# Work-class ROV with a five-function arm

**Who and why**
- Subsea contractors who inspect and repair pipelines and wellheads from small support ships, and need one tethered vehicle that can look, hold and carry.

**Work it must do**
- Depth 1,000 m in sea water, IP68.
- At least 2,000 N of thrust, ahead and sideways.
- Carry 60 kg (600 N) of tools on its floor.
- Arm: 25 kg at full reach, at least 1.4 m beyond the bow; swing of at least 100°; endless wrist roll.
- Grip: opening of at least 170 mm, 900 N at the tips.
- Sonar and cameras turn at least 80° to each side and 40° up and down.
- A bin for at least 4 litres of loose samples.

**Size and mass**
- Body without the arm: at most 2.4 m long, 2.0 m wide and 1.85 m high, to pass the hangar door.
- Mass in air: aim for 800 kg. The ship's crane allows 1,050 kg.
- Must rise by itself if power fails.

**Fits the ship**
- Tether: 600 V DC, 44 kW, one optical fibre, M36 plug.
- One-point lift at twice the vehicle's weight, for swell; the hook needs a 110 mm opening.

**On deck**
- Electronics come out for service without a crane.
- One outside switch stops all thrusters and the arm's power.

**Volume and cost**
- 12 vehicles a year.
- Build cost at most €450,000 each; all tooling together at most €40,000.
- Processes and suppliers are open.

# The design

## What the sea, the crane and the claw ask

- Pressure at 1,000 m: 1,025 × 9.81 × 1,000 = 10.1 MPa.
- Lift: I estimate 949 kg with oil and cables, so 2 × 949 × 9.81 = 18.6 kN.
- Shoulder at full reach: the load gives 25 × 9.81 × 1.24 m = 304 N m. About 48 kg of links, centred 0.65 m out (estimate), add 306 N m in air. Total 610 N m.
- Pitch: that load hangs 2.69 m ahead of the vehicle's middle and tips it with 660 N m.

## Decisions

1. **Lift on top, weight below.** A syntactic foam float covers an open frame. Its underside is hollow and holds the two electronics housings. Housings down in the frame would crowd the thrusters and put their lift too low. Power unit, valve pack and 65 kg of lead sit aft, against the arm.

2. **Eight thrusters.** Four level ones at 45° give 4 × 785 × 0.707 = 2,220 N both ahead and sideways, if the two that must push in reverse each time lose nothing by it. Thrusters square to the hull would need three for each direction (two give 1,570 N), so six instead of four. Four upright ones, 590 mm ahead of and behind the middle, also hold pitch; two abeam could not.

3. **Hydraulic arm.** Three electric joints would each need a large sealed reducer. One 3 kW pump and three equal cylinders serve the cost aim better.

4. **One cylinder size.** Bore 50, rod 28, stroke 140 mm.
   - It pulls 1,348 mm² × 10 MPa = 13.5 kN and pushes 13.7 kN at 70 bar.
   - At full reach the shoulder's lever is 91 mm, which gives 1,220 N m. A 40 mm bore with the same rod gives 6.4 kN × 91 mm = 583 N m, short of the 610 in air.

| Joint | Range | Shortest lever | Torque there |
|---|---|---|---|
| Slew | 120° | 38 mm | 500 N m |
| Shoulder | 97° | 57 mm | 770 N m |
| Elbow | 110° | 37 mm | 500 N m |

   The ends of the stroke are the stops. A load-holding valve on each barrel is the brake.

5. **Links that bear a side pull.** A stalled slew cylinder can push the claw sideways with about 1.8 kN, 0.6 m from the slew axis. The upper arm is therefore two 20 mm plates joined by two 70 × 50 × 8 boxes. Phenolic bushes run in water and insulate the links from each other, so yoke, upper arm and forearm each have a zinc disc.

6. **Wrist and claw in one spindle.** Endless roll rules out hoses that turn, so three rotary seals feed oil into the spindle, whose front is the claw's 40 mm cylinder. A 50 cm³ motor gives 80 N m × 0.85, less 12 of seal drag: 55 N m. The claw's piston pulls 804 mm² × 10 MPa = 8.0 kN. It opens at only 15 bar, with 1,257 mm² × 1.5 MPa = 1.9 kN: at 30 bar one blocked finger would put about 350 MPa on the crosshead's rear prongs, at 15 it puts 175, and annealed 316 bears 205.

7. **Frame of 6061 tube and box.** Steel in the same sizes weighs nearly three times as much, and the frame is already about 148 kg (estimate). Hollow members flood and drain. Each level bow thruster stands on a 70 × 6 tube; at its foot weld 785 N × 390 mm / 17,800 mm³ = 17 MPa. The cross tubes, which carry the frame's sides to the keels, are 50 × 50 × 8 boxes. Round 50 × 6 tubes would see about 86 MPa in the lift, and 96 / 1.5 = 64 is the limit beside a weld; the boxes have 16,400 mm³ against 8,200, so the same moment gives 43.

8. **One lift post through the float.** A 76 × 5 tube in stainless steel 316 carries 18.6 kN / 1,115 mm² = 17 MPa and bolts to both frames, so the foam carries no lift. The eye leaves 128 mm between its legs.

9. **Housings.** Tubes of 200 mm with 12 mm walls at the seals see 10.1 × 200 / 24 = 84 MPa. Oil in the power housing takes the drives' heat to its wall. Valve pack and junction box are filled with oil at sea pressure, so their walls need not resist depth.

10. **Service from the side.** A hatch in the float's starboard side lets both electronics trays draw out. Taking off the float would need the crane.

11. **Pan-tilt head.** Two equal oil-filled rotators share a T-shaped body, with 12 N m on each axis.

12. **Feet of 180 mm.** The vehicle hangs about 4.2° down by the bow. On 120 mm feet the arm's base would touch the deck at 4.6°, and swell could land and tip it on that base; on these it touches at 10.9°. A full bin out ahead, about 17 kg with its carrier at 2.0 m, adds 17 × 2.0 / (964 × 0.64) = 0.055, with the centre of gravity 0.64 m below the hook (estimates). That makes the hang about 7.3° and leaves 3.6° for swell. The bin's front edge, about 1.38 m ahead of the bow feet, must then stand at least 1.38 × tan 10.9° = 0.27 m above the deck, or it lands before the arm's base.

## Making twelve a year

- **Float:** cast with loose cores, then drilled in a jig. It is the only piece with a mould, which serves the tooling limit.
- **Floors, decks, guards, arm plates:** laser-cut, so their features are outlines and openings, not formed ribs.
- **Hoops:** drilled and bent on a mandrel. Other tubes and boxes of the frame are sawn, and coped where they meet a hoop.
- **Cylinders, wrist, pins, housings:** turned, with sealing bores and seats cut in one chucking where they must align.
- **Forearm, claw, manifold, cases:** milled.
- **Bought:** thrusters, power unit, valves, compensators, roll motor, gearmotors, sonar, cameras, lamps, connectors, seals.

## Cables and hoses

- The tether plugs in beside the eye; its grip is shackled to a lug, so no pull reaches the plug.
- 8 × 5 kW of thrusters, 3 kW of pump and 0.6 kW at 24 V make 43.6 kW. The drives' losses would add 0.8 kW, so the control board caps their intake at 40 kW, which costs 2% of thruster power when all eight run at full.
- The arm's lines run through its base with 250 mm of slack, of which the joints draw 150.
- A paddle switch opens the main contactor's coil circuit.

## Order of assembly

1. Weld the frame in a jig; coat it.
2. Fit thruster posts, feet, anodes, lead and lift post.
3. Set the claw's opening relief to 15 bar on the bench; fit valve pack, power unit, junction box and compensators.
4. Fit thrusters, then housings and lamps.
5. Build the arm on the bench, slide its base between the keels, shim and bolt it.
6. Run the lines.
7. Lower the float, tie it down with six rods, fit the head, fill and bleed the oil, fit the guards, trim in a tank.

## Check against the brief

| Target | Verdict |
|---|---|
| 1,000 m, IP68 | To be pressure-tested |
| 2,000 N thrust | Not shown: 2,220 N by rating, but the two in reverse must keep (2,000 − 1,110) / 1,110 = 80% of theirs. The maker must confirm that, or the thrusters must grow; to be tested in the frame |
| 60 kg on the floor | To be tested; upright thrusters are rated 3,140 N |
| 25 kg at full reach | Met at the shoulder: 1,220 N m against 610; holding the vehicle level is to be tested |
| 1.4 m beyond the bow | Met: 1.6 m |
| 100° swing | Met: 120° |
| Endless roll | Met: the joint has no stop, and no hose crosses it |
| 170 mm opening | Met: 197 mm between the tip teeth |
| 900 N at the tips | To be tested: about 1,040 N wide open, before friction |
| Head 80° and 40° | Met: 90° and 45° |
| 4 litre bin | Size met: 4.9 litres; missed for samples taken at depth |
| 2.4 × 2.0 × 1.85 m | Met: 2.24 × 1.73 × 1.70 m, with the head panned and tilted; added foam must stay within the limits |
| 800 kg aim | Missed: about 949 kg; will the buyer accept that? |
| 1,050 kg crane limit | Missed with tools and a full bin together: on its carrier that bin adds about 15 kg to the empty pot, and 1,045 + 15 = 1,060, before the foam it needs; dives for samples must leave the tools on the ship. To be weighed without samples: about 1,045 kg with tools and their foam leaves 5 for the bin's carrier and errors in the estimate |
| Rises by itself | Missed with 60 kg of tools aboard, which must bring 60 / (1.025 − 0.385) = 94 litres (36 kg) of foam, room to be found; without them to be tested, with about 6 kg of reserve; missed with 25 kg in the claw, which must let go when power fails (the model has no device for that yet), or the load must bring its own foam; what a full bin on its carrier takes from that, more foam must give back |
| 600 V, 44 kW, fibre, M36 | Met with the drives' intake capped at 40 kW: 40 + 3 + 0.6 = 43.6 kW; without the cap, 0.8 kW of losses in the drives would make 44.4 kW |
| Lift at twice its weight | To be proof-tested at 2 × 1,045 × 9.81 = 20.5 kN, with strain gauges on the cross tubes: the moment that round ones would take gives 43 × 1,045 / 943 = 48 MPa with tools and foam aboard, and what the stiffer boxes draw from the deck's beams on top of that must leave them under 64 |
| 110 mm hook opening | Met: 128 mm |
| Service without a crane | Met for both housings' trays, through the hatch; the valve board's removal is to be tried in the frame |
| Outside stop | Met: the contactor it opens feeds all eight drives and the pump |
| €450,000 and €40,000 | Not costed; one mould, one cylinder size and laser-cut plate serve them, but both totals must be worked out from suppliers' prices before release |

**Weak spots I must settle**
- The floor's solid bow corner and the strip beside it cover about 45% of each bow upright jet. The thrust that is left must be measured with the floor in place; if it can't help hold the arm's 660 N m, the floor's window must be cut wider.
- The claw works only ahead of its slew axis, and the bin lies behind it. The deck crew must load and empty the bin. The arm's base must carry it out ahead, about 0.6 m or more from the slew axis, where the claw reaches. There it stands beyond the body's 2.4 m, so it must lift off for the hangar; just where it sits is still open.

The model that follows doesn't yet have the added foam, the bin's carrier or a device that opens the claw when power fails. All three hold up its release, the last unless each load brings its own foam.

design.py (build123d, millimetres) builds the pieces and their assembly, and ends with product, the parts list, where each made piece names the folder of its shop programs. Its other words: bodies: what moves as one, the first standing still; joins: how the copies of a body hold; joints: a tree, each at 0 in the pose drawn; stops: copies that meet at the end of a range; loops: pins that close a linkage; cables: drawn only; order: each copy with the way it comes from, and how far; show: about six seconds of the product at work; carries: the load of its use; yearly: how many are made in a year; spec: the ratings, loads, sizes and flows of such a product; drives: what moves each axis; tools: tool points with their payload; balances: it walks, flies, swims or balances. Part 1 of 5:

FILE: design.py
"""Work-class ROV: cast float, welded open frame, eight thrusters, pan-tilt sonar head and a five-function hydraulic arm.

The bow points to -y. Plates lie on z = 0 in their own coordinates, turned pieces stand on their z axis.
"""
import math
from contextlib import contextmanager
from functools import cache

from build123d import *


X, Y, Z = Vector(1, 0, 0), Vector(0, 1, 0), Vector(0, 0, 1)
UP = (Align.CENTER, Align.CENTER, Align.MIN)
DOWN = (Align.CENTER, Align.CENTER, Align.MAX)
CUT = Mode.SUBTRACT
SIDES = (1, -1)
CORNERS = [(1, -1), (-1, -1), (1, 1), (-1, 1)]

# ---------------------------------------------------------------- standard sizes
PORT, BIG_PORT = 11.11, 14.29  # 7/16-20 UNF hose ports and bulkhead connectors, 9/16-18 UNF supply ports (SAE J1926)
POWER_PORT = 31.75  # 1 1/4-12 UNF bulkhead connectors of the 75 A feed
SEAT, seat_angle = {PORT: (12.45, 2.4), BIG_PORT: (15.7, 2.5)}, 12  # SAE J1926-1: mouth, depth and half angle of the cone in which the O-ring seals
PITCH = {3: 0.5, 4: 0.7, 5: 0.8, 6: 1, 8: 1.25, 10: 1.5, 12: 1.75, 16: 2, PORT: 1.27, BIG_PORT: 1.411, POWER_PORT: 2.117}
CORE = {3: 2.5, 4: 3.3, 5: 4.2, 6: 5, 8: 6.8, 10: 8.5, 12: 10.2, 16: 14, PORT: 9.9, BIG_PORT: 12.9, POWER_PORT: 29.5}
KEYWAY = {12: (4, 7.8, 7.5), 16: (5, 10.3, 10)}  # DIN 6885, by shaft: width, and from the axis to the hub's groove and to the key's top
CLEAR = {3: 3.4, 4: 4.5, 5: 5.5, 6: 6.6, 8: 9, 10: 11, 12: 13.5}
GROOVE = {2: (1.6, 2.8), 3: (2.5, 4)}  # O-ring cord: depth and width of its groove
play = 0.2  # end play of a pivot, each side
pin_short, base_pin_short = 0.1, 0.2  # a headed pin ends inside its fork: its washer bears on the plate, and can't draw the fork in by more than half the end play
slip = 0.05  # what a running or slip fit takes off the shaft
nip = 0.02  # interference of a bearing's ring
bush_nip = 0.06  # interference of a bush, which takes slip off its bore
bush_play = 0.2  # of a laminate bush on its pin, pressed in and dry; soaked, 0.10 to 0.15 is left
shim_t = 1  # shims are picked 0.5 to 1.5 thick on assembly, and take up what a weldment or a thread's start strays
glue_gap = 0.2  # round what is bonded into a drilled hole
flood_d, hoop_flood_d, scupper_d = 6, 8, 14  # holes that vent a weld, flood a hollow member and drain it, and those in the plate under a hoop's

# ---------------------------------------------------------------- frame
tube_d, tube_wall, cope_land = 50, 3, 8
hoop_x, hoop_y, hoop_z, hoop_r = 814, 1027, 190, 130
corner_back = 214  # from a corner of the hoop to the uprights beside it
bay = (hoop_y - corner_back) * 2 / 3
floor_t, floor_rim = 5, 42
floor_top = hoop_z - tube_d / 2
box_side, box_wall, keel_x = 50, 4, 175
keel_top = floor_top + box_side
keel_in, keel_out = keel_x - box_side / 2, keel_x + box_side / 2
keel_nose = -hoop_y - tube_d / 2
cross_ys, cross_wall = (-90, 490), 8  # the cross tubes carry the frame's sides to the keels when it hangs
crush_d, crush_wall, crush_gap = {8: 16, 10: 22, 12: 22}, {16: 3.5, 22: 4}, 0.25  # by bolt: the tube that is welded through a box section
floor_bays = [(-700, -115), (-65, 465)]
floor_slit, floor_window = (205, 280), (325, 780)
floor_lobe, lobe_r = (450, -520), 150  # the corner of the plate round a thruster's post
stern_window, stern_shelf = (515, 770), (570, 605)  # open under the duct, as far as the shelf of junction box and compensators
base_floods = [(keel_out + 40, -hoop_y), (hoop_x, 0), (keel_in - 50, hoop_y)]  # through both walls: air out above, water out below
deck_t, deck_top, deck_rim = 5, 890, 8
deck_under = deck_top - deck_t
deck_window, deck_well, deck_lights = (330, 720, 380), (160, 250), (660, 540, 130, 420)
rail_x, rail_y, rail_r = 795, 1000, 100
top_floods = [(660, -rail_y), (rail_x, 0), (660, rail_y)]
spine_w, spine_h, spine_x, spine_l = 80, 40, 130, 2090
beam_l, end_beam_y = 590, 810  # the end beams take the thrusters' loads
stub_x, stub_l = 510, spine_l / 2 - end_beam_y - spine_w / 2
rod_d, rod_r, rod_lean, rod_low, rod_pitch, rod_count = 8, 190, 38, 245, 28, 12
guard_t, guard_l, guard_x, guard_pitch, guard_hole, guard_rows = 3, 484, 781, 46, 28, 54
low_guard, high_guard = (218, 130), (705, 175)  # lower edge and height
clip_span, clip_side, clip_t, clip_l = 320, 40, 5, 50
low_screw_z, high_screw_z = 245, 862
saddle_t, saddle_l, saddle_top = 8, 60, 70
hoop_band_x, hoop_band_t = 470, 4
switch_y, switch_z, switch_d, switch_pcd = 0, 786, 84, 104
side_plate_l, side_plate_h, side_plate_t, side_plate_z = 516, 165, 20, 714
tab_w, tab_screws, plate_recess = 30, (40, 78, 116), (13, 8)
foot_d, foot_h, foot_x, foot_y, foot_counterbore, foot_recess = 96, 120, 792, 702, 64, 26
foot_drop = 60  # the feet reach this far below the z = 0 of the heights here, which keeps the arm's base off the ship's deck when the vehicle lands bow down; the assembly is lifted by as much, to stand on the floor
block_w, block_l, block_x, block_corner, u_bolt_y, u_bolt_span = 116, 150, 802, 38, 58, 58
stand_y, stand_d, stand_top, ring_d, ring_l, ring_wall = -1032, 32, 570, 160, 50, 5
trim_blocks = {"Centre block": (0, 176, 176), "Middle block": (320, 296, 176), "Corner block": (676, 248, 146)}  # x, width, length
trim_t, trim_back = 34, end_beam_y + spine_w / 2 + 2
weight_xs, weight_y, weight_span, weight_size = (430, 350, 270), 915, 100, (150, 70, 92)  # lead at the stern, against the arm
anode_ys, anode_span, anode_seat = (-500, 360, 750), 100, 18
earth_studs = [(-292, -192), (-292, 192), (-260, 0)]  # on the deck, for both housings and the tether socket

# ---------------------------------------------------------------- float
float_w, float_l, float_r, float_top = 1690, 2100, 110, 1290
foam_density = 0.385e-3  # g/mm3, syntactic foam for 1000 m
bevel_in, bevel_h, shoulder_r, crown_r = 86, 116, 40, 15
draft, core_draft = 1, 2  # degrees, outside and in the hollow
lip, lip_top, skirt, ceiling, rib = 22, 945, 110, 1175, 35  # the hollow underside
slab_x, slab_size, slab_y = 672, (104, 580), 618  # the foam that is glued into it
bow_slab, bow_slab_y, lamp_slab, lamp_slab_at = (380, 330), -526, (460, 126, 92), (385, -866)
hatch_w, hatch_lap, hatch_gap, hatch_rod_d, hatch_screw_zs, insert_size = 650, 60, 2, 20, (975, 1050), (14, 25)  # in the starboard side
duct_x, duct_y, duct_d, well_d = 405, 590, 330, 220
slot_w, slot_end, notch_w, notch_end = 216, -800, 90, -730
pockets = [(382, 305, 1080), (-400, 220, 1005)]  # x, width, top
band_t, band_h, band_z = 20, 72, 1120
band_low, parting = band_z - band_h / 2, band_z + band_h / 2
handle_x, handle_span, handle_d, handle_r, handle_top, handle_foot = 680, 160, 10, 15, 1347, ceiling + 5
nut_well = (44, 25)  # in the ceiling, under each leg of a handle
tie_x, tie_boss, tie_seat, tie_hole_d = 758, 38, 1274, 14
station_ys = (-duct_y, 0, duct_y)
strobe_y, beacon_y, beacon_span = 475, 610, 40
ducts = [(sx * duct_x, sy * duct_y) for sx, sy in CORNERS]

# ---------------------------------------------------------------- lift post
lift_d, lift_wall, lift_head_z = 76, 5, 1215
lift_foot, lift_collar, lift_head = (150, 240, 10), (330, 150, 12), (212, 15)
lift_bolt, lift_tie_y = 45, 90
socket_at, socket_d, tether_lug, shackle_hole = (55, 55), 36, (56, 54, 12), 18  # socket and lug stand abaft the hook's way through the eye
eye_d, eye_r, eye_z = 32, 80, 1344

# ---------------------------------------------------------------- thrusters
nozzle_od, nozzle_id, nozzle_l, can_d, can_end = 316, 292, 165, 116, 400
pad_at, pad_off, pad_across, pad_along = 290, 60, 80, 40
level_y, level_z, level_angle, upright_z = 940, 615, 45, 1130
post_d, post_wall, post_cap = 70, 6, (110, 84, 8)
post_bevel = 3  # for a flush groove weld to the cap, beside which the thruster's screws seat
post_flange, post_hub, post_spigot, post_pcd = (160, 15), (90, 60), 10, 124  # diameter and top of flange and hub
post_beam = (392, 268)  # under the floor, ahead of the post and abaft it
bracket_h, bracket_t, bracket_l = 80, 8, 104

# ---------------------------------------------------------------- housings and hydraulics
pod_od, pod_id, pod_l, pod_y, pod_z = 200, 176, 520, 215, 1003
cap_t, cap_spigot, cap_pcd = 12, 24, 188
cap_ports, feed_port, fibre_port = [(x, y) for y in (46, -46) for x in (-46, 0, 46)], 5, 5
cap_vent, cap_drain, cap_probe = (0, 77), (0, -77), (0, -71)
NEAR, FAR = -1, 1  # a housing's ends: its tray draws out to starboard, through the float's hatch
probe_size, probe_pin = (24, 10, 5), 6
pod_dowel, dowel_seat, cradle_dowel_seat, jack_angle = (5, 16), 8, 6, 30
cradle_x, cradle_w, cradle_t, cradle_span = 210, 264, 20, 236
tray_t, tray_w, tray_l, tray_flange, tray_screw, tray_hole = 5, 156, 440, 36, (30, 25), (375, 50)
dock_x, dock_size, dock_screw_y = 422, (28, 104, 36), 45
runner_d, runner_window, runner_h, runner_t, runner_xs, runner_screw_y = pod_id - 3, 120, 72, 12, (425, 395), 69  # the first lies under the tray, the second on it
tray_rows, tray_col, module_holes, module_size, short_spacer = (75, 180, 285), 37, (28, 44), (100, 70, 36), 10
control_board, valve_board, board_t = (146, 104), (260, 104), 2.4
case_l, case_w, case_h, case_wall, case_r, case_port_z, case_port_ys = 308, 178, 106, 18, 11, 45, (-48, 0, 48)
case_ports = [(s, y, case_port_z) for s in SIDES for y in case_port_ys]
valve_case_ports, junction_case_ports = case_ports + [(-1, -48, 82), (-1, 0, 82), (1, 0, 82)], case_ports + [(1, 48, 82)]  # the upper ones are for the oil and leak sensors
valve_probe, junction_probe, junction_stud, side_studs, side_stud_z = (121, 54), (-116, 0), (-60, 53), (-33, -99), 13
case_screws = [(x, s * 83) for x in (-148, -66, 0, 66, 148) for s in SIDES] + [(sx * 148, sy * 24) for sx, sy in CORNERS]
gasket_t, gasket_w, rebate_deep, rebate_w, lid_t, bleed_at = 2, 5, 1.6, 6, 10, (-120, 55)
manifold_h, manifold_y, manifold_feet = 50, 300, (125, 60)
valve_xs, valve_screw_y, work_port, gallery_ys, gallery_z = (-88, -44, 0, 44, 88), 48, (11, -36, 25), (-8, 24), 18
valve_spacers = (122, 22, 70)
junction_x, junction_y, junction_t, junction_feet, terminal_span = 662, 760, 25, (50, 100), 160
floor_studs = [(520, junction_y - x) for x in side_studs]  # for the straps from the junction box's base and wall
hpu_y, hpu_span = 560, 200
panel_y, panel_w, panel_h, panel_t, panel_foot, panel_ports = 900, 100, 230, 6, 54, (80, 120, 160, 200)
panel_screw, coupling_thread = (20, 30), 16
tie_ys = (manifold_y - manifold_feet[1], manifold_y + manifold_feet[1], -lift_tie_y, lift_tie_y, panel_y)

# ---------------------------------------------------------------- bow lamps and head
bow_lamps = {"Bow lamp": (358, -965, 987, 220, 86, 58), "Small bow lamp": (-410, -925, 945, 130, 60, 40)}  # x, y, z, width, height, nose
lamp_frame_t, lamp_foot, lamp_rim, lamp_ear = 6, 55, 14, 11
hood_t, hood_deep, hood_window, lens_r, lens_proud = 3, 50, (26, 60), 80, 14
mast_y, mast_d, mast_wall, mast_top, mast_foot_d, mast_pcd, mast_plate = -870, 90, 5, 1134, 130, 110, 12
tilt_z, tilt_d, tilt_half, pan_d, pan_top = 1430, 90, 130, 110, 1400
nose_l, nose_spigot, rotator_bore, nose_pcd, gearmotor_pcd = 34, 18, 66, 78, 54
shaft_d, hub_seat_d, shaft_gap, motor_shaft_d, hub_key_l = 20, 16, 2, 12, 10
pan_foot = mast_top + shaft_gap + nose_l
pan_facet, pan_port_z = 5, 1340
cheek_t, cheek_r, cheek_top, bridge_t, bridge_ys, camera_at = 12, 30, 68, 8, (20, 100), (54, 4)
bridge_screw_ys, sonar_screw_ys = (35, 85), (60, 85)
sonar_w, sonar_h, sonar_ys, sonar_screw_x = 292, 87, (-47, 133), 80
camera_x, camera_boss = 240, 40

# ---------------------------------------------------------------- arm: u runs ahead from the slew axis, z up, n to starboard
slew_at, slew_pose, arm_offset = (100, -1240), 20, 60
shoulder_at, elbow_at = (210, 130), (410, 785)
shoulder_tail, shoulder_rod = (158, 208), (270, 760)
elbow_tail, elbow_rod = (358, 152), (478, 732)
slew_tail, crank_r, slew_z = (40, -614), 81, 187
plate_t, arm_plate_t, link_half, lug_t = 12, 20, 78, 15
pin_d, bush_d, flange_t = 20, 25, 2  # the links' pivots
ram_pin_d, ram_bush_d, sleeve_d = 30, 35, 38  # the cylinders' pins
arm_half = link_half + flange_t + shim_t + play
eye_t = 26
eye_half = eye_t / 2 + flange_t + play
fork_half = eye_half + plate_t
yoke_low, yoke_top, yoke_back, yoke_post_d = 58, 248, 87, 32
yoke_wall_t, yoke_window = 20, (76, 32)  # the window is for the hoses
base_low, base_top = yoke_low - flange_t - play, yoke_top + flange_t + shim_t + play
base_back, base_corner, base_shim = -570, -1010, (330, 44, 3)
base_half = keel_in - base_shim[2]
web_l, web_front, base_bolt_ys, base_window = 440, -1090, (-970, -830, -690), (90, 130)
pot_at, pot_d, pot_h, pot_wall, pot_floor, pot_pcd = (25, -890), 250, 118, 4, 4, 160
arm_outline = [(186, 101), (381, 133), (414, 430), (440, 814), (243, 782)]
arm_windows = [[(408, 751), (291, 732), (343, 262), (364, 262)], [(260, 625), (223, 163), (336, 182), (280, 625)]]
window_r, heel_r = 9, 40  # the heel, beside the elbow cylinder's pin, leads a side load into the lower brace and is rounded more
brace_w, brace_h, brace_wall, brace_tilt, brace_ats = 70, 50, 8, 9.3, ((290, 146), (335, 768))
hub_d, hub_r, fork_roof = 40, 32, 758
wrist_at, wrist_dip = (627, 809), 54
forearm_screws = [(b, n) for b in (-14, -42) for n in (-14, 14)]
disc_d, disc_t, disc_seat_d = 32, 12, 34  # the bushes insulate each link, so each has an anode of its own, on its starboard side
lug_disc, plate_disc, forearm_disc, barrel_disc, wrist_disc = (128, 135), (265, 685), (478, 789), (40.5, 245), (72.5, 240)
forearm_pocket, forearm_pocket_at = (88, 36, 5), (498, 789)

# cylinder, from the tail's pin along the rod
closed, stroke, bore_d, ram_d = 556, 140, 50, 28
tail_d, tail_r, tail_foot, tail_top, tail_port_z = 96, 26, 36, 185, 58
collar_d, collar_top, barrel_d, barrel_top, barrel_foot = 104, 215, 88, 494, 158
bore_floor, piston_l, magnet_t = 282, 32, 8
gland_nose = bore_floor + piston_l + stroke
block_seat, block_port_z, block_screw_x, rod_port_z = 49, 200, 11, barrel_top - 36
rod_eye_r, rod_eye_l, rod_stud = 24, 50, 22
magnet_l, metal_gap, guide_t = 38, 0.25, 1.5  # rod and piston run on guide rings, and touch no metal
ring_bore, ring_bore_l, ring_lead, ring_lead_angle = 21, 5, 2, 18  # the piston's seat for the rod's O-ring, and its lead-in (ISO 3601-2)

# wrist, from its rear face along the roll axis
wrist_d, wrist_cap_d, wrist_cap_t, wrist_bore, wrist_recess, wrist_pcd = 150, 156, 16, 116, 124, 136
wrist_seam, wrist_floor, wrist_end, spigot_l, wrist_groove = 123, 162, 326, 12, (16, 44, 2)
roll_seats, rear_bearing, roll_bearing = (180, 294), (55, 80, 13), (60, 85, 13)
union_seals, union_ports, union_r, leak_port, spindle_thread = (202, 242, 281), ((50, 213), (75, 272)), 53, (180, 288), 50
land_d, glide_seal, cross_hole, cross_sink = 56, (63.5, 3.2), 3, 4.5  # the union's ground land, and the groove of a PTFE rotary seal
hose_r, hose_angles, whip_at, drain_at = 46, (50, 75, 100, 125), (18, -42), (-12, -46)
motor_pcd, motor_pilot, motor_plate_pcd, roll_shaft_d = 50, 32, 104, 16
spindle_back, spindle_end, spindle_d, claw_pcd = 169, 328, 70, 57
claw_bore, claw_floor, claw_rod_d, claw_stroke, claw_stop = 40, 210, 24, 33, 269
gland_bore_d, gland_flange_d, piston_stud, crosshead_w, prong_root, prong_tip = 42, 46, (16, 22), 76, 26, 22
claw_base, claw_yoke_bore, claw_ear_t, claw_pivot, claw_drive, claw_pin_d = 12, 25, 16, (68, 361), (30, 391), 10
finger_t, finger_l, finger_open, tooth_pitch, tooth_count, finger_fork, tip_tooth, finger_heel = 32, 130, 42, 20, 5, 24, 4, 9
slipper_l, slipper_h, claw_bush_d = 16, 14, 14
mount_t, mount_w, mount_start, mount_bend, mount_angle, mount_screws = 8, 50, 28, 165, 12, (38, 52)
wrist_units = {"Wrist camera": (44, -50, 40), "Wrist lamp": (84, 50, 36)}  # along the mount, across it, radius of its seat
unit_screw_span, mount_rib_n = 52, 18


# ================================================================ modelling helpers
def polar(r, angle):
    return r * math.cos(math.radians(angle)), r * math.sin(math.radians(angle))


def slope(angle):
    return math.tan(math.radians(angle))


def circle_of(pcd, count, start=0):
    return [polar(pcd / 2, start + 360 * k / count) for k in range(count)]


def grid(dx, dy, x=0, y=0):
    return [(x + sx * dx, y + sy * dy) for sx, sy in CORNERS]


def level(points, z):
    return [(x, y, z) for x, y in points]


def at(origin, z=Z, x=None):
    return Location(Plane(Vector(origin), x_dir=x, z_dir=z))


def turn(section, mode=Mode.ADD):
    """Revolves a half section of (radius, z) about z."""
    with BuildSketch(Plane.XZ) as half:
        Polygon(*section, align=None)
    revolve(half.sketch, Axis.Z, mode=mode)


def drill(points, along, d, depth, pointed=False):
    with Locations(*[at(p, along) for p in points]):
        Cylinder(d / 2, depth, align=UP, mode=CUT)
        if pointed:
            with Locations((0, 0, depth)):
                Cone(d / 2, 0, 0.3 * d, align=UP, mode=CUT)


def tap(points, along, size, depth, drilled=None, pointed=False):
    """A blind thread, at its major diameter, with the tap drill's hole beyond it."""
    drill(points, along, size, depth)
    drill(points, along, CORE[size], drilled or depth + math.ceil(2 * PITCH[size]), pointed)


def oil_port(points, along, size, depth, drilled=None, pointed=False):
    """A straight-thread port: the cone for its fitting's O-ring, and a chamfer from there to the thread."""
    tap(points, along, size, depth, drilled, pointed)
    mouth, deep = SEAT[size]
    throat = mouth / 2 - deep * slope(seat_angle)
    with Locations(*[at(p, along) for p in points]):
        Cone(mouth / 2, throat, deep, align=UP, mode=CUT)
        with Locations((0, 0, deep)):
            Cone(throat, throat - 1, 1, align=UP, mode=CUT)


def disc_seat(point, along):
    """A bare flat and a thread for an anode, on a round body."""
    drill([point], -along, disc_seat_d, 10)
    tap([point], along, 6, 10)


def holes(points, d):
    """Round holes in the current sketch."""
    with Locations(*points):
        Circle(d / 2, mode=CUT)


def rounded(points, r):
    with BuildSketch() as outline:
        Polygon(*points, align=None)
        fillet(outline.vertices(), r)
    face = outline.sketch.face()
    return face if face.normal_at().Z > 0 else -face


def groove(r, z, cord, inward=True):
    """Corners of an O-ring groove about z in a face of radius r, rising in z."""
    deep, wide = GROOVE[cord]
    root = round(r - deep if inward else r + deep, 1)
    return [(r, z - wide / 2), (root, z - wide / 2), (root, z + wide / 2), (r, z + wide / 2)]


def ring_section(inner, outer, z0, z1, edge=0.5):
    return [(inner / 2, z0), (outer / 2 - edge, z0), (outer / 2, z0 + edge), (outer / 2, z1 - edge), (outer / 2 - edge, z1), (inner / 2, z1)]


def turned(section):
    with BuildPart() as piece:
        turn(section)
    return piece.part


def folded(path, t, r, width):
    """Adds a strip of sheet whose underside follows path in (x, z) and bends up."""
    with BuildSketch(Plane.XZ) as section:
        with BuildLine():
            FilletPolyline(*path, radius=r + t)
            offset(amount=t, side=Side.LEFT)
        make_face()
    extrude(section.sketch, width / 2, both=True)


def bent_bar(path, r, d):
    """Rod along corner points in the xy plane."""
    with BuildPart() as bar:
        with BuildLine() as line:
            FilletPolyline(*path, radius=r)
        with BuildSketch(Plane(path[0], z_dir=Vector(path[1]) - Vector(path[0]))):
            Circle(d / 2)
        sweep(path=line.wire())
    return bar.part


def round_tube(d, wall, z0, z1):
    with BuildSketch(Plane.XY.offset(z0)) as section:
        Circle(d / 2)
        Circle(d / 2 - wall, mode=CUT)
    extrude(section.sketch, z1 - z0)


def box_tube(w, h, z0, z1, wall=box_wall):
    with BuildSketch(Plane.XY.offset(z0)) as section:
        Rectangle(w, h)
        Rectangle(w - 2 * wall, h - 2 * wall, mode=CUT)
    extrude(section.sketch, z1 - z0)


def angle_bar(side, t, length):
    with BuildSketch() as section:
        Polygon((0, 0), (side, 0), (side, t), (t, t), (t, side), (0, side), align=None)
    extrude(section.sketch, length / 2, both=True)


def cope(d, z=0):
    """The seat for a tube that crosses along y."""
    with Locations(at((0, 0, z), Y)):
        Cylinder(d / 2, 4 * d, mode=CUT)


def keyway(shaft, z0, z1):
    """A hub's groove, toward +x."""
    wide, deep, _ = KEYWAY[shaft]
    with Locations((0, 0, z0)):
        Box(deep, wide, z1 - z0, align=(Align.MIN, Align.CENTER, Align.MIN), mode=CUT)


def hexagon(across, z0, z1, mode=Mode.ADD):
    with BuildSketch(Plane.XY.offset(z0)) as section:
        RegularPolygon(across / 2, 6, major_radius=False)
    extrude(section.sketch, z1 - z0, mode=mode)


# ================================================================ frame: one aluminium weldment (TIG, 4 mm fillets, 5356 wire), powder-coated
# The sawn ends of members too long to tumble are filed 0.3 before welding
base_hoop_path = [(keel_out, -hoop_y), (hoop_x, -hoop_y), (hoop_x, hoop_y), (0, hoop_y)]
top_hoop_path = [(0, -rail_y), (rail_x, -rail_y), (rail_x, rail_y), (0, rail_y)]
rod_half = corner_back / math.sqrt(2)
rod_start = polar(tube_d / 2, rod_lean)
grille_path = [(rod_start[0] - rod_half, rod_start[1]), (0, rod_half * math.tan(math.radians(rod_lean))), (rod_half - rod_start[0], rod_start[1])]
post_at = (duct_x + polar(pad_at, level_angle)[0], level_y - polar(pad_at, level_angle)[1])
u_bolt_holes = grid(u_bolt_span / 2, u_bolt_y, hoop_x)
post_bolts = circle_of(post_pcd, 6)  # x runs along the thrust; the first and the fourth pass through the beam
post_holes = [(post_at[0] + x, y - post_at[1]) for x, y in circle_of(post_pcd, 6, level_angle)]
lengths = {"Upright": deck_under - hoop_z, "Cross tube": hoop_x - keel_out, "Keel": hoop_y - keel_nose, "Tie": 2 * keel_in,
           "Thruster post": level_z - pad_off - post_cap[2] - floor_top - post_hub[1], "Thruster hanger": deck_under - spine_h - level_z - pad_off - post_cap[2],
           "Bracket arm": end_beam_y - spine_w / 2 - duct_y - pad_off - bracket_t,
           "Ring stand": stand_top + ring_d / 2 - keel_top,
           "Lift post": lift_head_z - keel_top - lift_foot[2], "Mast": mast_top - deck_top - 2 * mast_plate}
keel_cope_land, stand_cope_land = 12, 78


def flooded_hoop(path, r, floods):
    """Half a hoop, from the bow round one side to the stern."""
    start, (x, y), end = path[0], path[2], path[3]
    with BuildPart() as hoop:
        with BuildLine() as line:
            Line(start, (x - r, -y))
            CenterArc((x - r, r - y), r, -90, 90)
            Line((x, r - y), (x, y - r))
            CenterArc((x - r, y - r), r, 0, 90)
            Line((x - r, y), end)
        with BuildSketch(Plane(start, z_dir=X)):
            Circle(tube_d / 2)
            Circle(tube_d / 2 - tube_wall, mode=CUT)
        sweep(path=line.wire())
        drill(level(floods, tube_d / 2), -Z, hoop_flood_d, tube_d)
    return hoop.part


def make_base_hoop():
    return flooded_hoop(base_hoop_path, hoop_r, base_floods)


def make_top_hoop():
    return flooded_hoop(top_hoop_path, rail_r, top_floods)


def make_grille_rod():
    return bent_bar(grille_path, rod_r, rod_d)


def coped_tube(length, wall, drain_side):
    """A vent at its plain end, and a drain just above the cope."""
    with BuildPart() as tube:
        round_tube(tube_d, wall, cope_land, length)
        cope(tube_d)
        drill([(tube_d / 2, 0, length - 60)], -X, flood_d, 2 * wall)
        drill([(drain_side * tube_d / 2, 0, cope_land + 12)], -drain_side * X, flood_d, 2 * wall)
    return tube.part


def make_upright():
    return coped_tube(lengths["Upright"], tube_wall, 1)


def make_cross_tube():
    """A box; x is up. It lies on the floor, so it drains through its sides."""
    half, length = box_side / 2, lengths["Cross tube"]
    with BuildPart() as tube:
        box_tube(box_side, box_side, keel_cope_land, length, cross_wall)
        cope(tube_d)
        drill([(half, 0, length - 60)], -X, flood_d, 2 * cross_wall)
        drill([(12 - half, half, keel_cope_land + 20)], -Y, flood_d, box_side)
    return tube.part


def make_keel():
    """Runs forward from the stern tube; x is up."""
    with BuildPart() as keel:
        box_tube(box_side, box_side, keel_cope_land, lengths["Keel"])
        cope(tube_d)
        half = box_side / 2
        drill([(0, half, hoop_y - y) for y in base_bolt_ys], -Y, crush_d[12] + crush_gap, box_side)
        drill([(half, 0, hoop_y - hpu_y + s * hpu_span / 2) for s in SIDES], -X, crush_d[10] + crush_gap, box_side)
        drill([(0, half, hoop_y - y + s * anode_span / 2) for y in anode_ys for s in SIDES], -Y, crush_d[8] + crush_gap, box_side)
    return keel.part


def tie(bolt_x, bolt):
    with BuildPart() as bar:
        box_tube(box_side, box_side, -keel_in, keel_in)
        drill([(box_side / 2, 0, s * bolt_x) for s in SIDES], -X, crush_d[bolt] + crush_gap, box_side)
        drill([(box_side / 2, 0, s * 90) for s in SIDES], -X, flood_d, box_side)
    return bar.part


def make_lift_tie():
    return tie(lift_bolt, 12)


def make_valve_tie():
    return tie(manifold_feet[0], 8)


def make_panel_tie():
    return tie(panel_screw[1], 8)


def crush_tube(bolt, length):
    """Keeps a bolt from drawing the walls of a box section together."""
    with BuildPart() as tube:
        round_tube(crush_d[bolt], crush_wall[crush_d[bolt]], 0, length)
    return tube.part


def make_crush_tube():
    return crush_tube(12, box_side)


def make_short_crush_tube():
    return crush_tube(12, spine_h)


def make_small_crush_tube():
    return crush_tube(8, box_side)


def make_floor():
    """Open under the ducts, so that the upright thrusters' jets get out."""
    (bow, ahead), (inner, outer) = floor_bays[0], floor_window
    (lobe_x, lobe_y), (shelf_x, shelf_y) = floor_lobe, stern_shelf
    with BuildPart() as floor:
        with BuildSketch() as plan:
            RectangleRounded(2 * (hoop_x + floor_rim), 2 * (hoop_y + floor_rim), hoop_r + floor_rim)
            split(bisect_by=Plane.YZ.offset(keel_in))
            for (x0, x1), (y0, y1) in ((floor_slit, floor_bays[0]), (floor_slit, floor_bays[1]), (floor_window, floor_bays[1])):
                with Locations(((x0 + x1) / 2, (y0 + y1) / 2)):
                    RectangleRounded(x1 - x0, y1 - y0, 20, mode=CUT)
            with BuildSketch(mode=CUT) as bow_window:
                Polygon((inner, bow), (lobe_x, bow), (lobe_x, lobe_y), (outer, lobe_y), (outer, ahead), (inner, ahead), align=None)
                corners = bow_window.vertices().sort_by_distance((lobe_x, lobe_y, 0))
                fillet(corners[1:], 20)
                fillet(bow_window.vertices().sort_by_distance((lobe_x, lobe_y, 0))[0], lobe_r)
            add(rounded([(floor_slit[0], stern_window[0]), (outer, stern_window[0]), (outer, shelf_y), (shelf_x, shelf_y), (shelf_x, stern_window[1]), (floor_slit[0], stern_window[1])], 20), mode=CUT)
            for s in SIDES:
                holes([(x, y + s * foot_y) for x, y in u_bolt_holes], CLEAR[8])
                holes([(x, weight_y + s * weight_span / 2) for x in weight_xs], CLEAR[8])
                holes([(keel_x, hpu_y + s * hpu_span / 2)], CLEAR[10])
            holes(grid(*junction_feet, junction_x, junction_y), CLEAR[8])
            holes(post_holes, CLEAR[10])
            holes([(post_at[0], -post_at[1]), *base_floods[:2]], scupper_d)
            holes(floor_studs, 6)
        extrude(amount=floor_t)
    return floor.part


def lamp_feet(name):
    x, y, z, w, h, nose = bow_lamps[name]
    return [(x + s * (w / 2 - 15), y + lamp_foot - 17) for s in SIDES]


def deck(side):
    with BuildPart() as plate:
        with BuildSketch() as plan:
            RectangleRounded(float_w + 2 * deck_rim, float_l + 2 * deck_rim, float_r + deck_rim)
            split(bisect_by=Plane.YZ, keep=Keep.TOP if side > 0 else Keep.BOTTOM)
            holes([(side * duct_x, s * duct_y) for s in SIDES], duct_d)
            with Locations(*[(side * duct_x, s * (duct_y + pad_off + 2 + 60)) for s in SIDES]):
                Rectangle(box_side, 120)  # no wider than the thruster's arm under it
            with Locations((side * (deck_window[0] + deck_window[1]) / 2, 0)):
                RectangleRounded(deck_window[1] - deck_window[0], deck_window[2], 40, mode=CUT)
            RectangleRounded(*deck_well, 8, mode=CUT)
            with Locations((side * deck_lights[0], -deck_lights[1])):
                RectangleRounded(*deck_lights[2:], 30, mode=CUT)
            holes([(side * tie_x, y) for y in station_ys], CLEAR[10])
            holes([(side * cradle_x, s * pod_y + k * cradle_span / 2) for s, k in CORNERS], CLEAR[10])
            holes([(side * spine_x, s * lift_bolt) for s in SIDES], CLEAR[12])
            holes([(side * beacon_span / 2, y) for y in (strobe_y, beacon_y)], CLEAR[8])
            holes([(x, y + mast_y) for x, y in circle_of(mast_pcd, 4, 45) if x * side > 0], CLEAR[8])
            holes(lamp_feet("Bow lamp") if side > 0 else lamp_feet("Small bow lamp") + earth_studs, 6)
            holes([(side * x, y) for x, y in top_floods], scupper_d)
        extrude(amount=deck_t)
    return plate.part


def make_port_deck():
    return deck(1)


def make_starboard_deck():
    return deck(-1)


def make_spine():
    with BuildPart() as spine:
        box_tube(spine_h, spine_w, -spine_l / 2, spine_l / 2)
        drill([(spine_h / 2, 0, s * lift_bolt) for s in SIDES], -X, crush_d[12] + crush_gap, spine_h)
    return spine.part


def make_beam():
    with BuildPart() as beam:
        box_tube(spine_h, spine_w, 0, beam_l)
    return beam.part


def make_post_beam():
    """Lies along a bow thruster's thrust, and takes its post's moment to the hoop at both ends."""
    with BuildPart() as beam:
        box_tube(spine_h, spine_w, -post_beam[0], post_beam[1])
        drill([(spine_h / 2, 0, s * post_pcd / 2) for s in SIDES], -X, crush_d[10] + crush_gap, spine_h)
        drill([(spine_h / 2, 0, 0)], -X, scupper_d, spine_h)
    return beam.part


def make_deck_stub():
    with BuildPart() as stub:
        box_tube(spine_h, spine_w, 0, stub_l)
    return stub.part


def support_section(name):
    r, length = post_d / 2, lengths[name]
    return [(r - post_wall, 0), (r, 0), (r, length - post_bevel), (r - post_bevel, length), (r - post_wall, length)]


def thruster_support(name, floods):
    with BuildPart() as post:
        turn(support_section(name))
        drill([(post_d / 2, 0, z) for z in floods], -X, flood_d, 2 * post_wall)
    return post.part


def make_thruster_post():
    """It drains through its foot."""
    return thruster_support("Thruster post", [lengths["Thruster post"] - 10])


def make_thruster_hanger():
    return thruster_support("Thruster hanger", [10, lengths["Thruster hanger"] - 10])


post_spigot_r, post_foot_top = post_d / 2 - post_wall - 0.25, post_hub[1] + post_spigot
post_foot_section = [(25, 0), (post_flange[0] / 2, 0), (post_flange[0] / 2, post_flange[1] - 1), (post_flange[0] / 2 - 1, post_flange[1]), (post_hub[0] / 2 + 5, post_flange[1]), (post_hub[0] / 2, post_flange[1] + 5),
                     (post_d / 2, post_hub[1]), (post_spigot_r, post_hub[1]), (post_spigot_r, post_foot_top), (25, post_foot_top)]


def make_post_foot():
    """A flange with a tapered neck."""
    with BuildPart() as foot:
        turn(post_foot_section)
        drill(level(post_bolts, 0), Z, CLEAR[10], post_flange[1])
    return foot.part


def make_post_cap():
    with BuildPart() as cap:
        with BuildSketch():
            RectangleRounded(*post_cap[:2], 8)
            holes(grid(pad_across / 2, pad_along / 2), CLEAR[8])
            Circle(10, mode=CUT)
        extrude(amount=post_cap[2])
    return cap.part


def make_thruster_bracket():
    with BuildPart() as bracket:
        with BuildSketch():
            with Locations((0, bracket_h / 2)):
                RectangleRounded(bracket_l, bracket_h, 3)
            holes(grid(pad_across / 2, pad_along / 2, 0, deck_under - upright_z + pad_at), CLEAR[8])
        extrude(amount=bracket_t)
    return bracket.part


def make_bracket_arm():
    """Leads an upright thruster's load into the end beam."""
    with BuildPart() as arm:
        box_tube(box_side, box_side, 0, lengths["Bracket arm"])
        drill([(-box_side / 2, 0, lengths["Bracket arm"] / 2)], X, flood_d, box_wall)
    return arm.part


def make_guard_clip():
    with BuildPart() as clip:
        angle_bar(clip_side, clip_t, clip_l)
        drill([(deck_under - high_screw_z, 0, 0)], Y, CLEAR[8], clip_t)
    return clip.part


def make_guard_saddle():
    """Sits astride the hoop; its upright tongue is on the inboard side."""
    r = tube_d / 2
    with BuildPart() as saddle:
        with BuildSketch() as section:
            Circle(r + saddle_t)
            Rectangle(4 * r, 2 * r, align=(Align.CENTER, Align.MIN), mode=Mode.INTERSECT)
            with Locations((-r - saddle_t / 2, saddle_top / 2)):
                Rectangle(saddle_t, saddle_top)
            fillet(section.vertices().sort_by_distance((-r, r, 0))[0], 6.5)
            Circle(r, mode=CUT)
        extrude(amount=saddle_l / 2, both=True)
        drill([(-r, low_screw_z - hoop_z, 0)], -X, CLEAR[8], saddle_t)
    return saddle.part


def make_hoop_band():
    """A rubbing band astride the bow's hoop."""
    with BuildPart() as band:
        with BuildSketch():
            Circle(tube_d / 2 + hoop_band_t)
            Rectangle(2 * tube_d, tube_d, align=(Align.CENTER, Align.MIN), mode=Mode.INTERSECT)
            Circle(tube_d / 2, mode=CUT)
        extrude(amount=saddle_l / 2, both=True)
    return band.part


def guard(low, height, rows, screw_z, switch=False):
    """Perforated sheet; x runs along the side, y up from its lower edge."""
    count = int(guard_l // guard_pitch)
    field = [((k - (count - 1) / 2) * guard_pitch, z - low) for k in range(count) for z in rows]
    screws = [(s * clip_span / 2, screw_z - low) for s in SIDES]
    centre = (switch_y, switch_z - low)
    with BuildPart() as sheet:
        with BuildSketch():
            with Locations((0, height / 2)):
                RectangleRounded(guard_l, height, 5)
            holes([p for p in field if not switch or math.dist(p, centre) > switch_pcd / 2 + guard_hole], guard_hole)
            holes(screws, CLEAR[8])
            if switch:
                holes([centre], switch_d)
                holes([(x + centre[0], y + centre[1]) for x, y in circle_of(switch_pcd, 4, 45)], CLEAR[6])
        extrude(amount=guard_t)
    return sheet.part


low_rows = [low_guard[0] + k * guard_rows for k in range(3)]
high_rows = [high_guard[0] + 22 + k * guard_rows for k in range(3)]


def make_lower_guard():
    return guard(*low_guard, low_rows, low_screw_z)


def make_upper_guard():
    return guard(*high_guard, high_rows, high_screw_z)


def make_switch_guard():
    return guard(*high_guard, high_rows, high_screw_z, switch=True)


tab_y = (bay - tube_d - tab_w) / 2  # from the middle of a bay


def make_side_plate():
    with BuildPart() as plate:
        with BuildSketch():
            with Locations((0, side_plate_h / 2)):
                RectangleRounded(side_plate_l, side_plate_h, 3)
            with Locations(*[(s * 100, side_plate_h) for s in SIDES]):
                RectangleRounded(22, 44, 5, mode=CUT)
            with Locations(*[(s * 100 - 45, side_plate_h) for s in SIDES]):
                RectangleRounded(10, 56, 4.6, mode=CUT)
        extrude(amount=side_plate_t)
        drill([(s * tab_y, z, side_plate_t) for s in SIDES for z in tab_screws], -Z, CLEAR[6], side_plate_t)
        drill([(s * tab_y, z, side_plate_t) for s in SIDES for z in tab_screws], -Z, *plate_recess)
    return plate.part


def make_plate_tab():
    with BuildPart() as tab:
        Box(tube_d / 2, tab_w, side_plate_h, align=UP)
        tap([(tube_d / 4, 0, z) for z in tab_screws], -X, 6, 15)
    return tab.part


def make_foot_block():
    with BuildPart() as block:
        with BuildSketch() as plan:
            Rectangle(block_w, block_l)
            chamfer(plan.vertices().group_by(Axis.X)[0], block_corner)  # clears the post's beam
            fillet(plan.vertices(), 6)
        extrude(amount=floor_top - floor_t - foot_h)
        drill([(x - block_x, y, 0) for x, y in u_bolt_holes], Z, CLEAR[8], foot_h)
        tap([(foot_x - block_x, 0, 0)], Z, 12, 28)
    return block.part


foot_section = [(foot_recess / 2, 0), (foot_d / 2 - 3, 0), (foot_d / 2, 3), (foot_d / 2, foot_h + foot_drop), (CLEAR[12] / 2, foot_h + foot_drop), (CLEAR[12] / 2, foot_counterbore), (foot_recess / 2, foot_counterbore)]


def make_foot():
    return turned(foot_section)


def make_ring_stand():
    """Hangs from the centre of the tool ring."""
    with BuildPart() as stand:
        round_tube(stand_d, tube_wall, stand_cope_land, lengths["Ring stand"])
        cope(ring_d)
        drill([(stand_d / 2, 0, lengths["Ring stand"] - 10)], -X, flood_d, 2 * tube_wall)
    return stand.part


def make_tool_ring():
    with BuildPart() as ring:
        round_tube(ring_d, ring_wall, -ring_l / 2, ring_l / 2)
    return ring.part


def trim_block(name):
    """Syntactic foam sheet under the deck's ends."""
    with BuildPart() as block:
        Box(*trim_blocks[name][1:], trim_t, align=UP)
    return block.part


def make_centre_block():
    """Two holes leave the mast's forward screws free."""
    middle = trim_back + trim_blocks["Centre block"][2] / 2
    with BuildPart() as block:
        add(trim_block("Centre block"))
        drill([(x, y + mast_y + middle, 0) for x, y in circle_of(mast_pcd, 4, 45) if y < 0], Z, 22, trim_t)
    return block.part


def make_middle_block():
    return trim_block("Middle block")


def make_corner_block():
    return trim_block("Corner block")


# ================================================================ float and what stands on it
handle_holes = [(s * handle_x, y + k * handle_span / 2) for s in SIDES for y in station_ys for k in SIDES]
tie_holes = [(s * tie_x, y) for s in SIDES for y in station_ys]
hatch_l, band_x, band_y = hatch_w + 2 * (hatch_lap - hatch_gap), float_w / 2 + band_t, float_l / 2 + band_t
hatch_screws = [(s * (hatch_w + hatch_lap) / 2, z) for s in SIDES for z in hatch_screw_zs]
hatch_face, hatch_block_l = lip - float_w / 2, float_w / 2 - lip - slab_x + slab_size[0] / 2
band_end = hatch_w / 2 + hatch_lap
band_path = [(-band_end, 2 * band_x), (-band_y, 2 * band_x), (-band_y, 0), (band_y, 0), (band_y, 2 * band_x), (band_end, 2 * band_x)]
handle_path = [(-handle_span / 2, 0), (-handle_span / 2, handle_top - handle_foot), (handle_span / 2, handle_top - handle_foot), (handle_span / 2, 0)]


def mast_slot(grown=0):
    """The slot in the float's bow, with its cable notch."""
    with BuildSketch() as plan:
        with Locations((0, slot_end - 200)):
            RectangleRounded(slot_w + 2 * grown, 400 + 2 * grown, 20 + grown)
        with Locations((0, notch_end - 100)):
            RectangleRounded(notch_w + 2 * grown, 200 + 2 * grown, 30 + grown)
        if not grown:
            fillet([v for v in plan.vertices() if abs(v.Y - slot_end) < 0.1 and abs(v.X) < notch_w / 2 + 1], 20)
    return plan.sketch


def doorway(plane, width, top, depth, angle):
    """An opening in the float's side, which widens to its open foot."""
    foot = width / 2 + (top - deck_top + 20) * slope(angle)
    with BuildSketch(plane) as opening:
        add(rounded([(-foot, deck_top - 20), (foot, deck_top - 20), (width / 2, top), (-width / 2, top)], 10 if top < parting else 2))
    extrude(opening.sketch, depth, mode=CUT)


def shaft(points, d):
    """Round openings through the float, d across at its top."""
    high = float_top - lip_top
    with Locations(*level(points, lip_top)):
        Cone(d / 2 + high * slope(draft), d / 2, high, align=UP, mode=CUT)


def float_casting():
    """Syntactic foam in an orange gelcoat, hollow below so that it cures evenly. The lamps stand in the same hollow, whose air leaves by the well and the beacons' holes."""
    bow, high = -float_l / 2, ceiling - lip_top
    with BuildPart() as body:
        with BuildSketch(Plane.XY.offset(band_low)):
            RectangleRounded(float_w, float_l, float_r)
        extrude(amount=float_top - band_low)
        top = body.faces().sort_by(Axis.Z)[-1]
        chamfer(top.edges(), bevel_in, bevel_h, reference=top)
        fillet(body.edges().filter_by_position(Axis.Z, float_top - bevel_h - 1, float_top - bevel_h + 1), shoulder_r)
        extrude(body.faces().sort_by(Axis.Z)[0], band_low - deck_top, taper=draft)
        # mast slot and the four ducts
        with BuildSketch(Plane.XY.offset(float_top)) as slot:
            add(mast_slot())
        extrude(slot.sketch.face(), float_top - deck_top, dir=-Z, taper=draft, mode=CUT)
        shaft(ducts, duct_d)
        mouth = [e for e in body.edges() if abs(abs(e.center().X) - slot_w / 2) < 10 and e.center().Y < bow + bevel_in and e.center().Z > deck_top + 1]
        fillet([*body.faces().sort_by(Axis.Z)[-1].edges(), *mouth], crown_r)
        # underside: a ledge over the top hoop, and the room for the housings between the walls of ducts and slot
        with BuildSketch(Plane.XY.offset(deck_top)):
            RectangleRounded(float_w - 2 * (lip - 1), float_l - 2 * (lip - 1), float_r - lip)
        extrude(amount=lip_top - deck_top, taper=draft, mode=CUT)
        with BuildPart(mode=CUT):
            with BuildSketch(Plane.XY.offset(lip_top)):
                RectangleRounded(float_w - 2 * skirt, float_l - 2 * skirt, 30)
            extrude(amount=high, taper=core_draft)
            with Locations(*level(ducts, lip_top)):
                Cone(duct_d / 2 + rib, duct_d / 2 + rib + high * slope(core_draft), high, align=UP, mode=CUT)
            with BuildSketch(Plane.XY.offset(ceiling)) as wall:
                add(mast_slot(rib))
            extrude(wall.sketch.face(), high, dir=-Z, taper=core_draft, mode=CUT)
        # the lamps' windows, and the hatchway with its rebate
        for x, w, roof in pockets:
            doorway(Plane((x, bow, 0), x_dir=X, z_dir=-Y), w, roof, -skirt - 20, draft)
        starboard = Plane.YZ.offset(-float_w / 2)
        doorway(starboard, hatch_w, parting, skirt + 20, core_draft)
        doorway(starboard, hatch_w + 2 * hatch_lap, parting, lip, draft)
        # seats of the eye nuts, wells of the handles' nuts, the lifting well and the beacons' holes
        with Locations(*level(tie_holes, tie_seat)):
            Cone(tie_boss / 2 + 2, tie_boss / 2, 30, align=DOWN)
            Cone(tie_boss / 2, tie_boss / 2 + 2, 30, align=UP, mode=CUT)
        with Locations(*level(handle_holes, ceiling)):
            Cone(nut_well[0] / 2 + 2, nut_well[0] / 2, nut_well[1], align=UP, mode=CUT)
        for y, d in ((0, well_d), (strobe_y, 100), (beacon_y, 88)):
            shaft([(0, y)], d)
    return body.part


def make_float():
    """The holes that must meet other pieces are drilled after the cure, in a jig with the deck's pattern."""
    with BuildPart() as body:
        add(float_casting())
        drill(level(tie_holes, deck_top), Z, tie_hole_d, float_top)
        drill(level(handle_holes, ceiling), Z, handle_d + glue_gap, float_top)
        drill([(hatch_face, y, z) for y, z in hatch_screws], X, insert_size[0] + glue_gap, insert_size[1] + 3)
    return body.part


def slab(w, length, high=ceiling - lip_top):
    """Hangs from z = 0."""
    with BuildPart() as foam:
        Box(w, length, high, align=DOWN)
    return foam.part


def make_side_slab():
    """Slabs fill the float's sides, all but the hatchway."""
    return slab(*slab_size)


def make_bow_slab():
    """Between the bow ducts; it brings the float's lift over the vehicle's weight."""
    return slab(*bow_slab)


def make_lamp_slab():
    """Fills the hollow over a lamp, down to its window."""
    return slab(*lamp_slab)


def make_hatch():
    """Both housings' trays draw out through it, and over the top hoop, with the float in place."""
    with BuildPart() as plate:
        with BuildSketch():
            with Locations((0, (deck_top + parting) / 2)):
                RectangleRounded(hatch_l, parting - deck_top - 2 * hatch_gap, 4)
        extrude(amount=lip)
        drill(level(hatch_screws, 0), Z, CLEAR[8], lip)
    return plate.part


def make_hatch_block():
    """Fills the hatchway; the middle tie rod passes through it. x runs inboard."""
    with BuildPart() as foam:
        Box(hatch_block_l, hatch_w - 2 * hatch_gap, parting - lip_top - 2 * hatch_gap, align=(Align.MIN, Align.CENTER, Align.MIN))
        drill([(-hatch_face - tie_x, 0, 0)], Z, hatch_rod_d, parting - lip_top)
    return foam.part

def make_bumper():
    """One band round the float, from one edge of the hatch to the other."""
    with BuildPart() as band:
        folded(band_path, band_t, float_r, band_h)
    return band.part


def make_hatch_bumper():
    with BuildPart() as band:
        Box(hatch_l, band_h, band_t, align=UP)
    return band.part


def make_handle():
    return bent_bar(handle_path, handle_r, handle_d)


# ================================================================ lift post: a stainless weldment, bolted to both frames
def make_lift_post():
    with BuildPart() as post:
        round_tube(lift_d, lift_wall, 0, lengths["Lift post"])
    return post.part


def make_lift_foot():
    with BuildPart() as plate:
        with BuildSketch():
            RectangleRounded(*lift_foot[:2], 15)
            holes(grid(lift_bolt, lift_tie_y), CLEAR[12])
            Circle(15, mode=CUT)
        extrude(amount=lift_foot[2])
    return plate.part


def make_lift_collar():
    with BuildPart() as plate:
        with BuildSketch():
            RectangleRounded(*lift_collar[:2], 15)
            holes(grid(spine_x, lift_bolt), CLEAR[12])
            Circle(lift_d / 2 + 0.1, mode=CUT)
        extrude(amount=lift_collar[2])
    return plate.part


def make_lift_head():
    with BuildPart() as plate:
        with BuildSketch():
            Circle(lift_head[0] / 2)
            holes([(0, s * eye_r) for s in SIDES], eye_d + 0.2)
            holes([socket_at], socket_d)
            holes([(0, 0)], 30)
        extrude(amount=lift_head[1])
    return plate.part


def make_tether_lug():
    """The tether's cable grip is shackled here, so that a slack bight leads to the socket and no pull reaches the plug."""
    wide, high, thick = tether_lug
    with BuildPart() as lug:
        with BuildSketch():
            with Locations((0, high - wide / 2)):
                Circle(wide / 2 - 4)
            Polygon((-wide / 2, 0), (wide / 2, 0), (wide / 2 - 4, high - wide / 2), (4 - wide / 2, high - wide / 2), align=None)
            holes([(0, high - wide / 2)], shackle_hole)
        extrude(amount=thick)
    return lug.part


def make_lifting_eye():
    leg = eye_z - lift_head_z
    with BuildPart() as eye:
        with BuildLine() as line:
            Line((-eye_r, 0), (-eye_r, leg))
            ThreePointArc((-eye_r, leg), (0, leg + eye_r), (eye_r, leg))
            Line((eye_r, leg), (eye_r, 0))
        with BuildSketch(Plane((-eye_r, 0, 0), z_dir=Y)):
            Circle(eye_d / 2)
        sweep(path=line.wire())
    return eye.part


# ================================================================ pressure housings, valve pack and junction box
pod_section = [(pod_id / 2 + 1, -pod_l / 2), (pod_od / 2 - 0.5, -pod_l / 2), (pod_od / 2, -pod_l / 2 + 0.5), (pod_od / 2, pod_l / 2 - 0.5), (pod_od / 2 - 0.5, pod_l / 2),
               (pod_id / 2 + 1, pod_l / 2), (pod_id / 2, pod_l / 2 - 2), (pod_id / 2, pod_l / 2 - 28), (pod_id / 2 - 1, pod_l / 2 - 29),
               (pod_id / 2 - 1, 29 - pod_l / 2), (pod_id / 2, 28 - pod_l / 2), (pod_id / 2, 2 - pod_l / 2)]
cap_seals, dowel_hole, dowel_clear = (-17, -8), pod_dowel[0] - 0.02, pod_dowel[0] + 0.1
cap_r = pod_id / 2 - slip
pod_cap_section = [(0, -cap_spigot), (cap_r - 1, -cap_spigot), (cap_r, 1 - cap_spigot), *groove(cap_r, cap_seals[0], 3), *groove(cap_r, cap_seals[1], 3), (cap_r, 0),
                   (pod_od / 2, 0), (pod_od / 2, cap_t - 1), (pod_od / 2 - 1, cap_t), (0, cap_t)]
tray_path = [(0, tray_flange), (0, 0), (tray_l, 0)]
tray_slots = [(row, s * tray_col) for row in tray_rows for s in SIDES]
panel_path = [(0, panel_h), (0, 0), (panel_foot, 0)]


def make_housing_tube():
    with BuildPart() as tube:
        turn(pod_section)
        for s in SIDES:
            tap(level(circle_of(cap_pcd, 6), s * pod_l / 2), -s * Z, 6, 26)
            drill([(0, cap_pcd / 2, s * pod_l / 2)], -s * Z, dowel_hole, dowel_seat + 1, pointed=True)
        drill([(0, -pod_od / 2, cradle_x)], Y, dowel_hole, cradle_dowel_seat + 1, pointed=True)  # keys the tube to its port cradle
    return tube.part


def housing_cap(large, plugs):
    """Six connectors; plugs: its ports to fill, to drain or to test by vacuum. A dowel lets it on one way only, and two M6 screws jack it off.
    The caps with plugs carry the trays and the earth studs, the others a leak probe at their lowest point."""
    with BuildPart() as cap:
        turn(pod_cap_section)
        drill(level(circle_of(cap_pcd, 6), cap_t), -Z, CLEAR[6], cap_t)
        drill([(0, cap_pcd / 2, cap_t)], -Z, dowel_clear, cap_t)
        drill(level(circle_of(cap_pcd, 2, jack_angle), cap_t), -Z, 6, cap_t)
        for k, port in enumerate(cap_ports):
            tap([(*port, cap_t)], -Z, large.get(k, PORT), 15, cap_t + cap_spigot)
        if plugs:
            oil_port(level(plugs, cap_t), -Z, PORT, 15, cap_t + cap_spigot)
            tap([(0, 0, cap_t)], -Z, 6, 10)
            tap([(s * tray_screw[0], tray_screw[1] - tray_t / 2, -cap_spigot) for s in SIDES], Z, 6, 15)
        else:
            tap([(*cap_probe, -cap_spigot)], Z, 4, 10)
    return cap.part


cap_plugs = {"power": [cap_vent, cap_drain], "control": [cap_vent]}


def make_housing_cap():
    return housing_cap({}, [])


def make_power_cap():
    return housing_cap({feed_port: POWER_PORT}, cap_plugs["power"])


def make_control_cap():
    return housing_cap({fibre_port: BIG_PORT}, cap_plugs["control"])


def make_tray():
    """Carries the electronics and leads their heat to the cap."""
    with BuildPart() as tray:
        folded(tray_path, tray_t, tray_t * 1.5, tray_w)
        drill([(0, s * tray_screw[0], tray_screw[1]) for s in SIDES], X, CLEAR[6], tray_t)
        drill([(x, y, tray_t) for row, col in tray_slots for x, y in grid(module_holes[1], module_holes[0], row, col)], -Z, 4, tray_t)
        drill([(dock_x, s * dock_screw_y, tray_t) for s in SIDES], -Z, 4, tray_t)
        drill([(x, s * runner_screw_y, tray_t) for x in runner_xs for s in SIDES], -Z, CLEAR[4], tray_t)
        drill([(tray_hole[0], 0, 0)], Z, tray_hole[1], tray_t)
    return tray.part


def make_tray_runner():
    """Two of these arches hold a tray's far end in the tube's bore, and keep it off the seal face as it is drawn out. Oil and water pass the flat crown."""
    with BuildPart() as runner:
        with BuildSketch():
            with Locations((0, -tray_t / 2)):
                Circle(runner_d / 2)
                Circle(runner_window / 2, mode=CUT)
            Rectangle(runner_d, runner_h, align=(Align.CENTER, Align.MIN), mode=Mode.INTERSECT)
        extrude(amount=runner_t)
        tap([(s * runner_screw_y, 0, runner_t / 2) for s in SIDES], Y, 4, 13)
    return runner.part


def make_cradle():
    """Half of a split clamp; the bolts draw two halves shut on the tube."""
    with BuildPart() as cradle:
        with BuildSketch():
            add(rounded([(-cradle_w / 2, 1), (cradle_w / 2, 1), (cradle_w / 2, pod_z - deck_top), (-cradle_w / 2, pod_z - deck_top)], 5))
            Circle(pod_od / 2, mode=CUT)
        extrude(amount=cradle_t)
        drill([(s * cradle_span / 2, pod_z - deck_top, cradle_t / 2) for s in SIDES], -Y, CLEAR[10], pod_z - deck_top)
        drill([(0, pod_z - deck_top, cradle_t / 2)], -Y, dowel_clear, pod_z - deck_top)
    return cradle.part
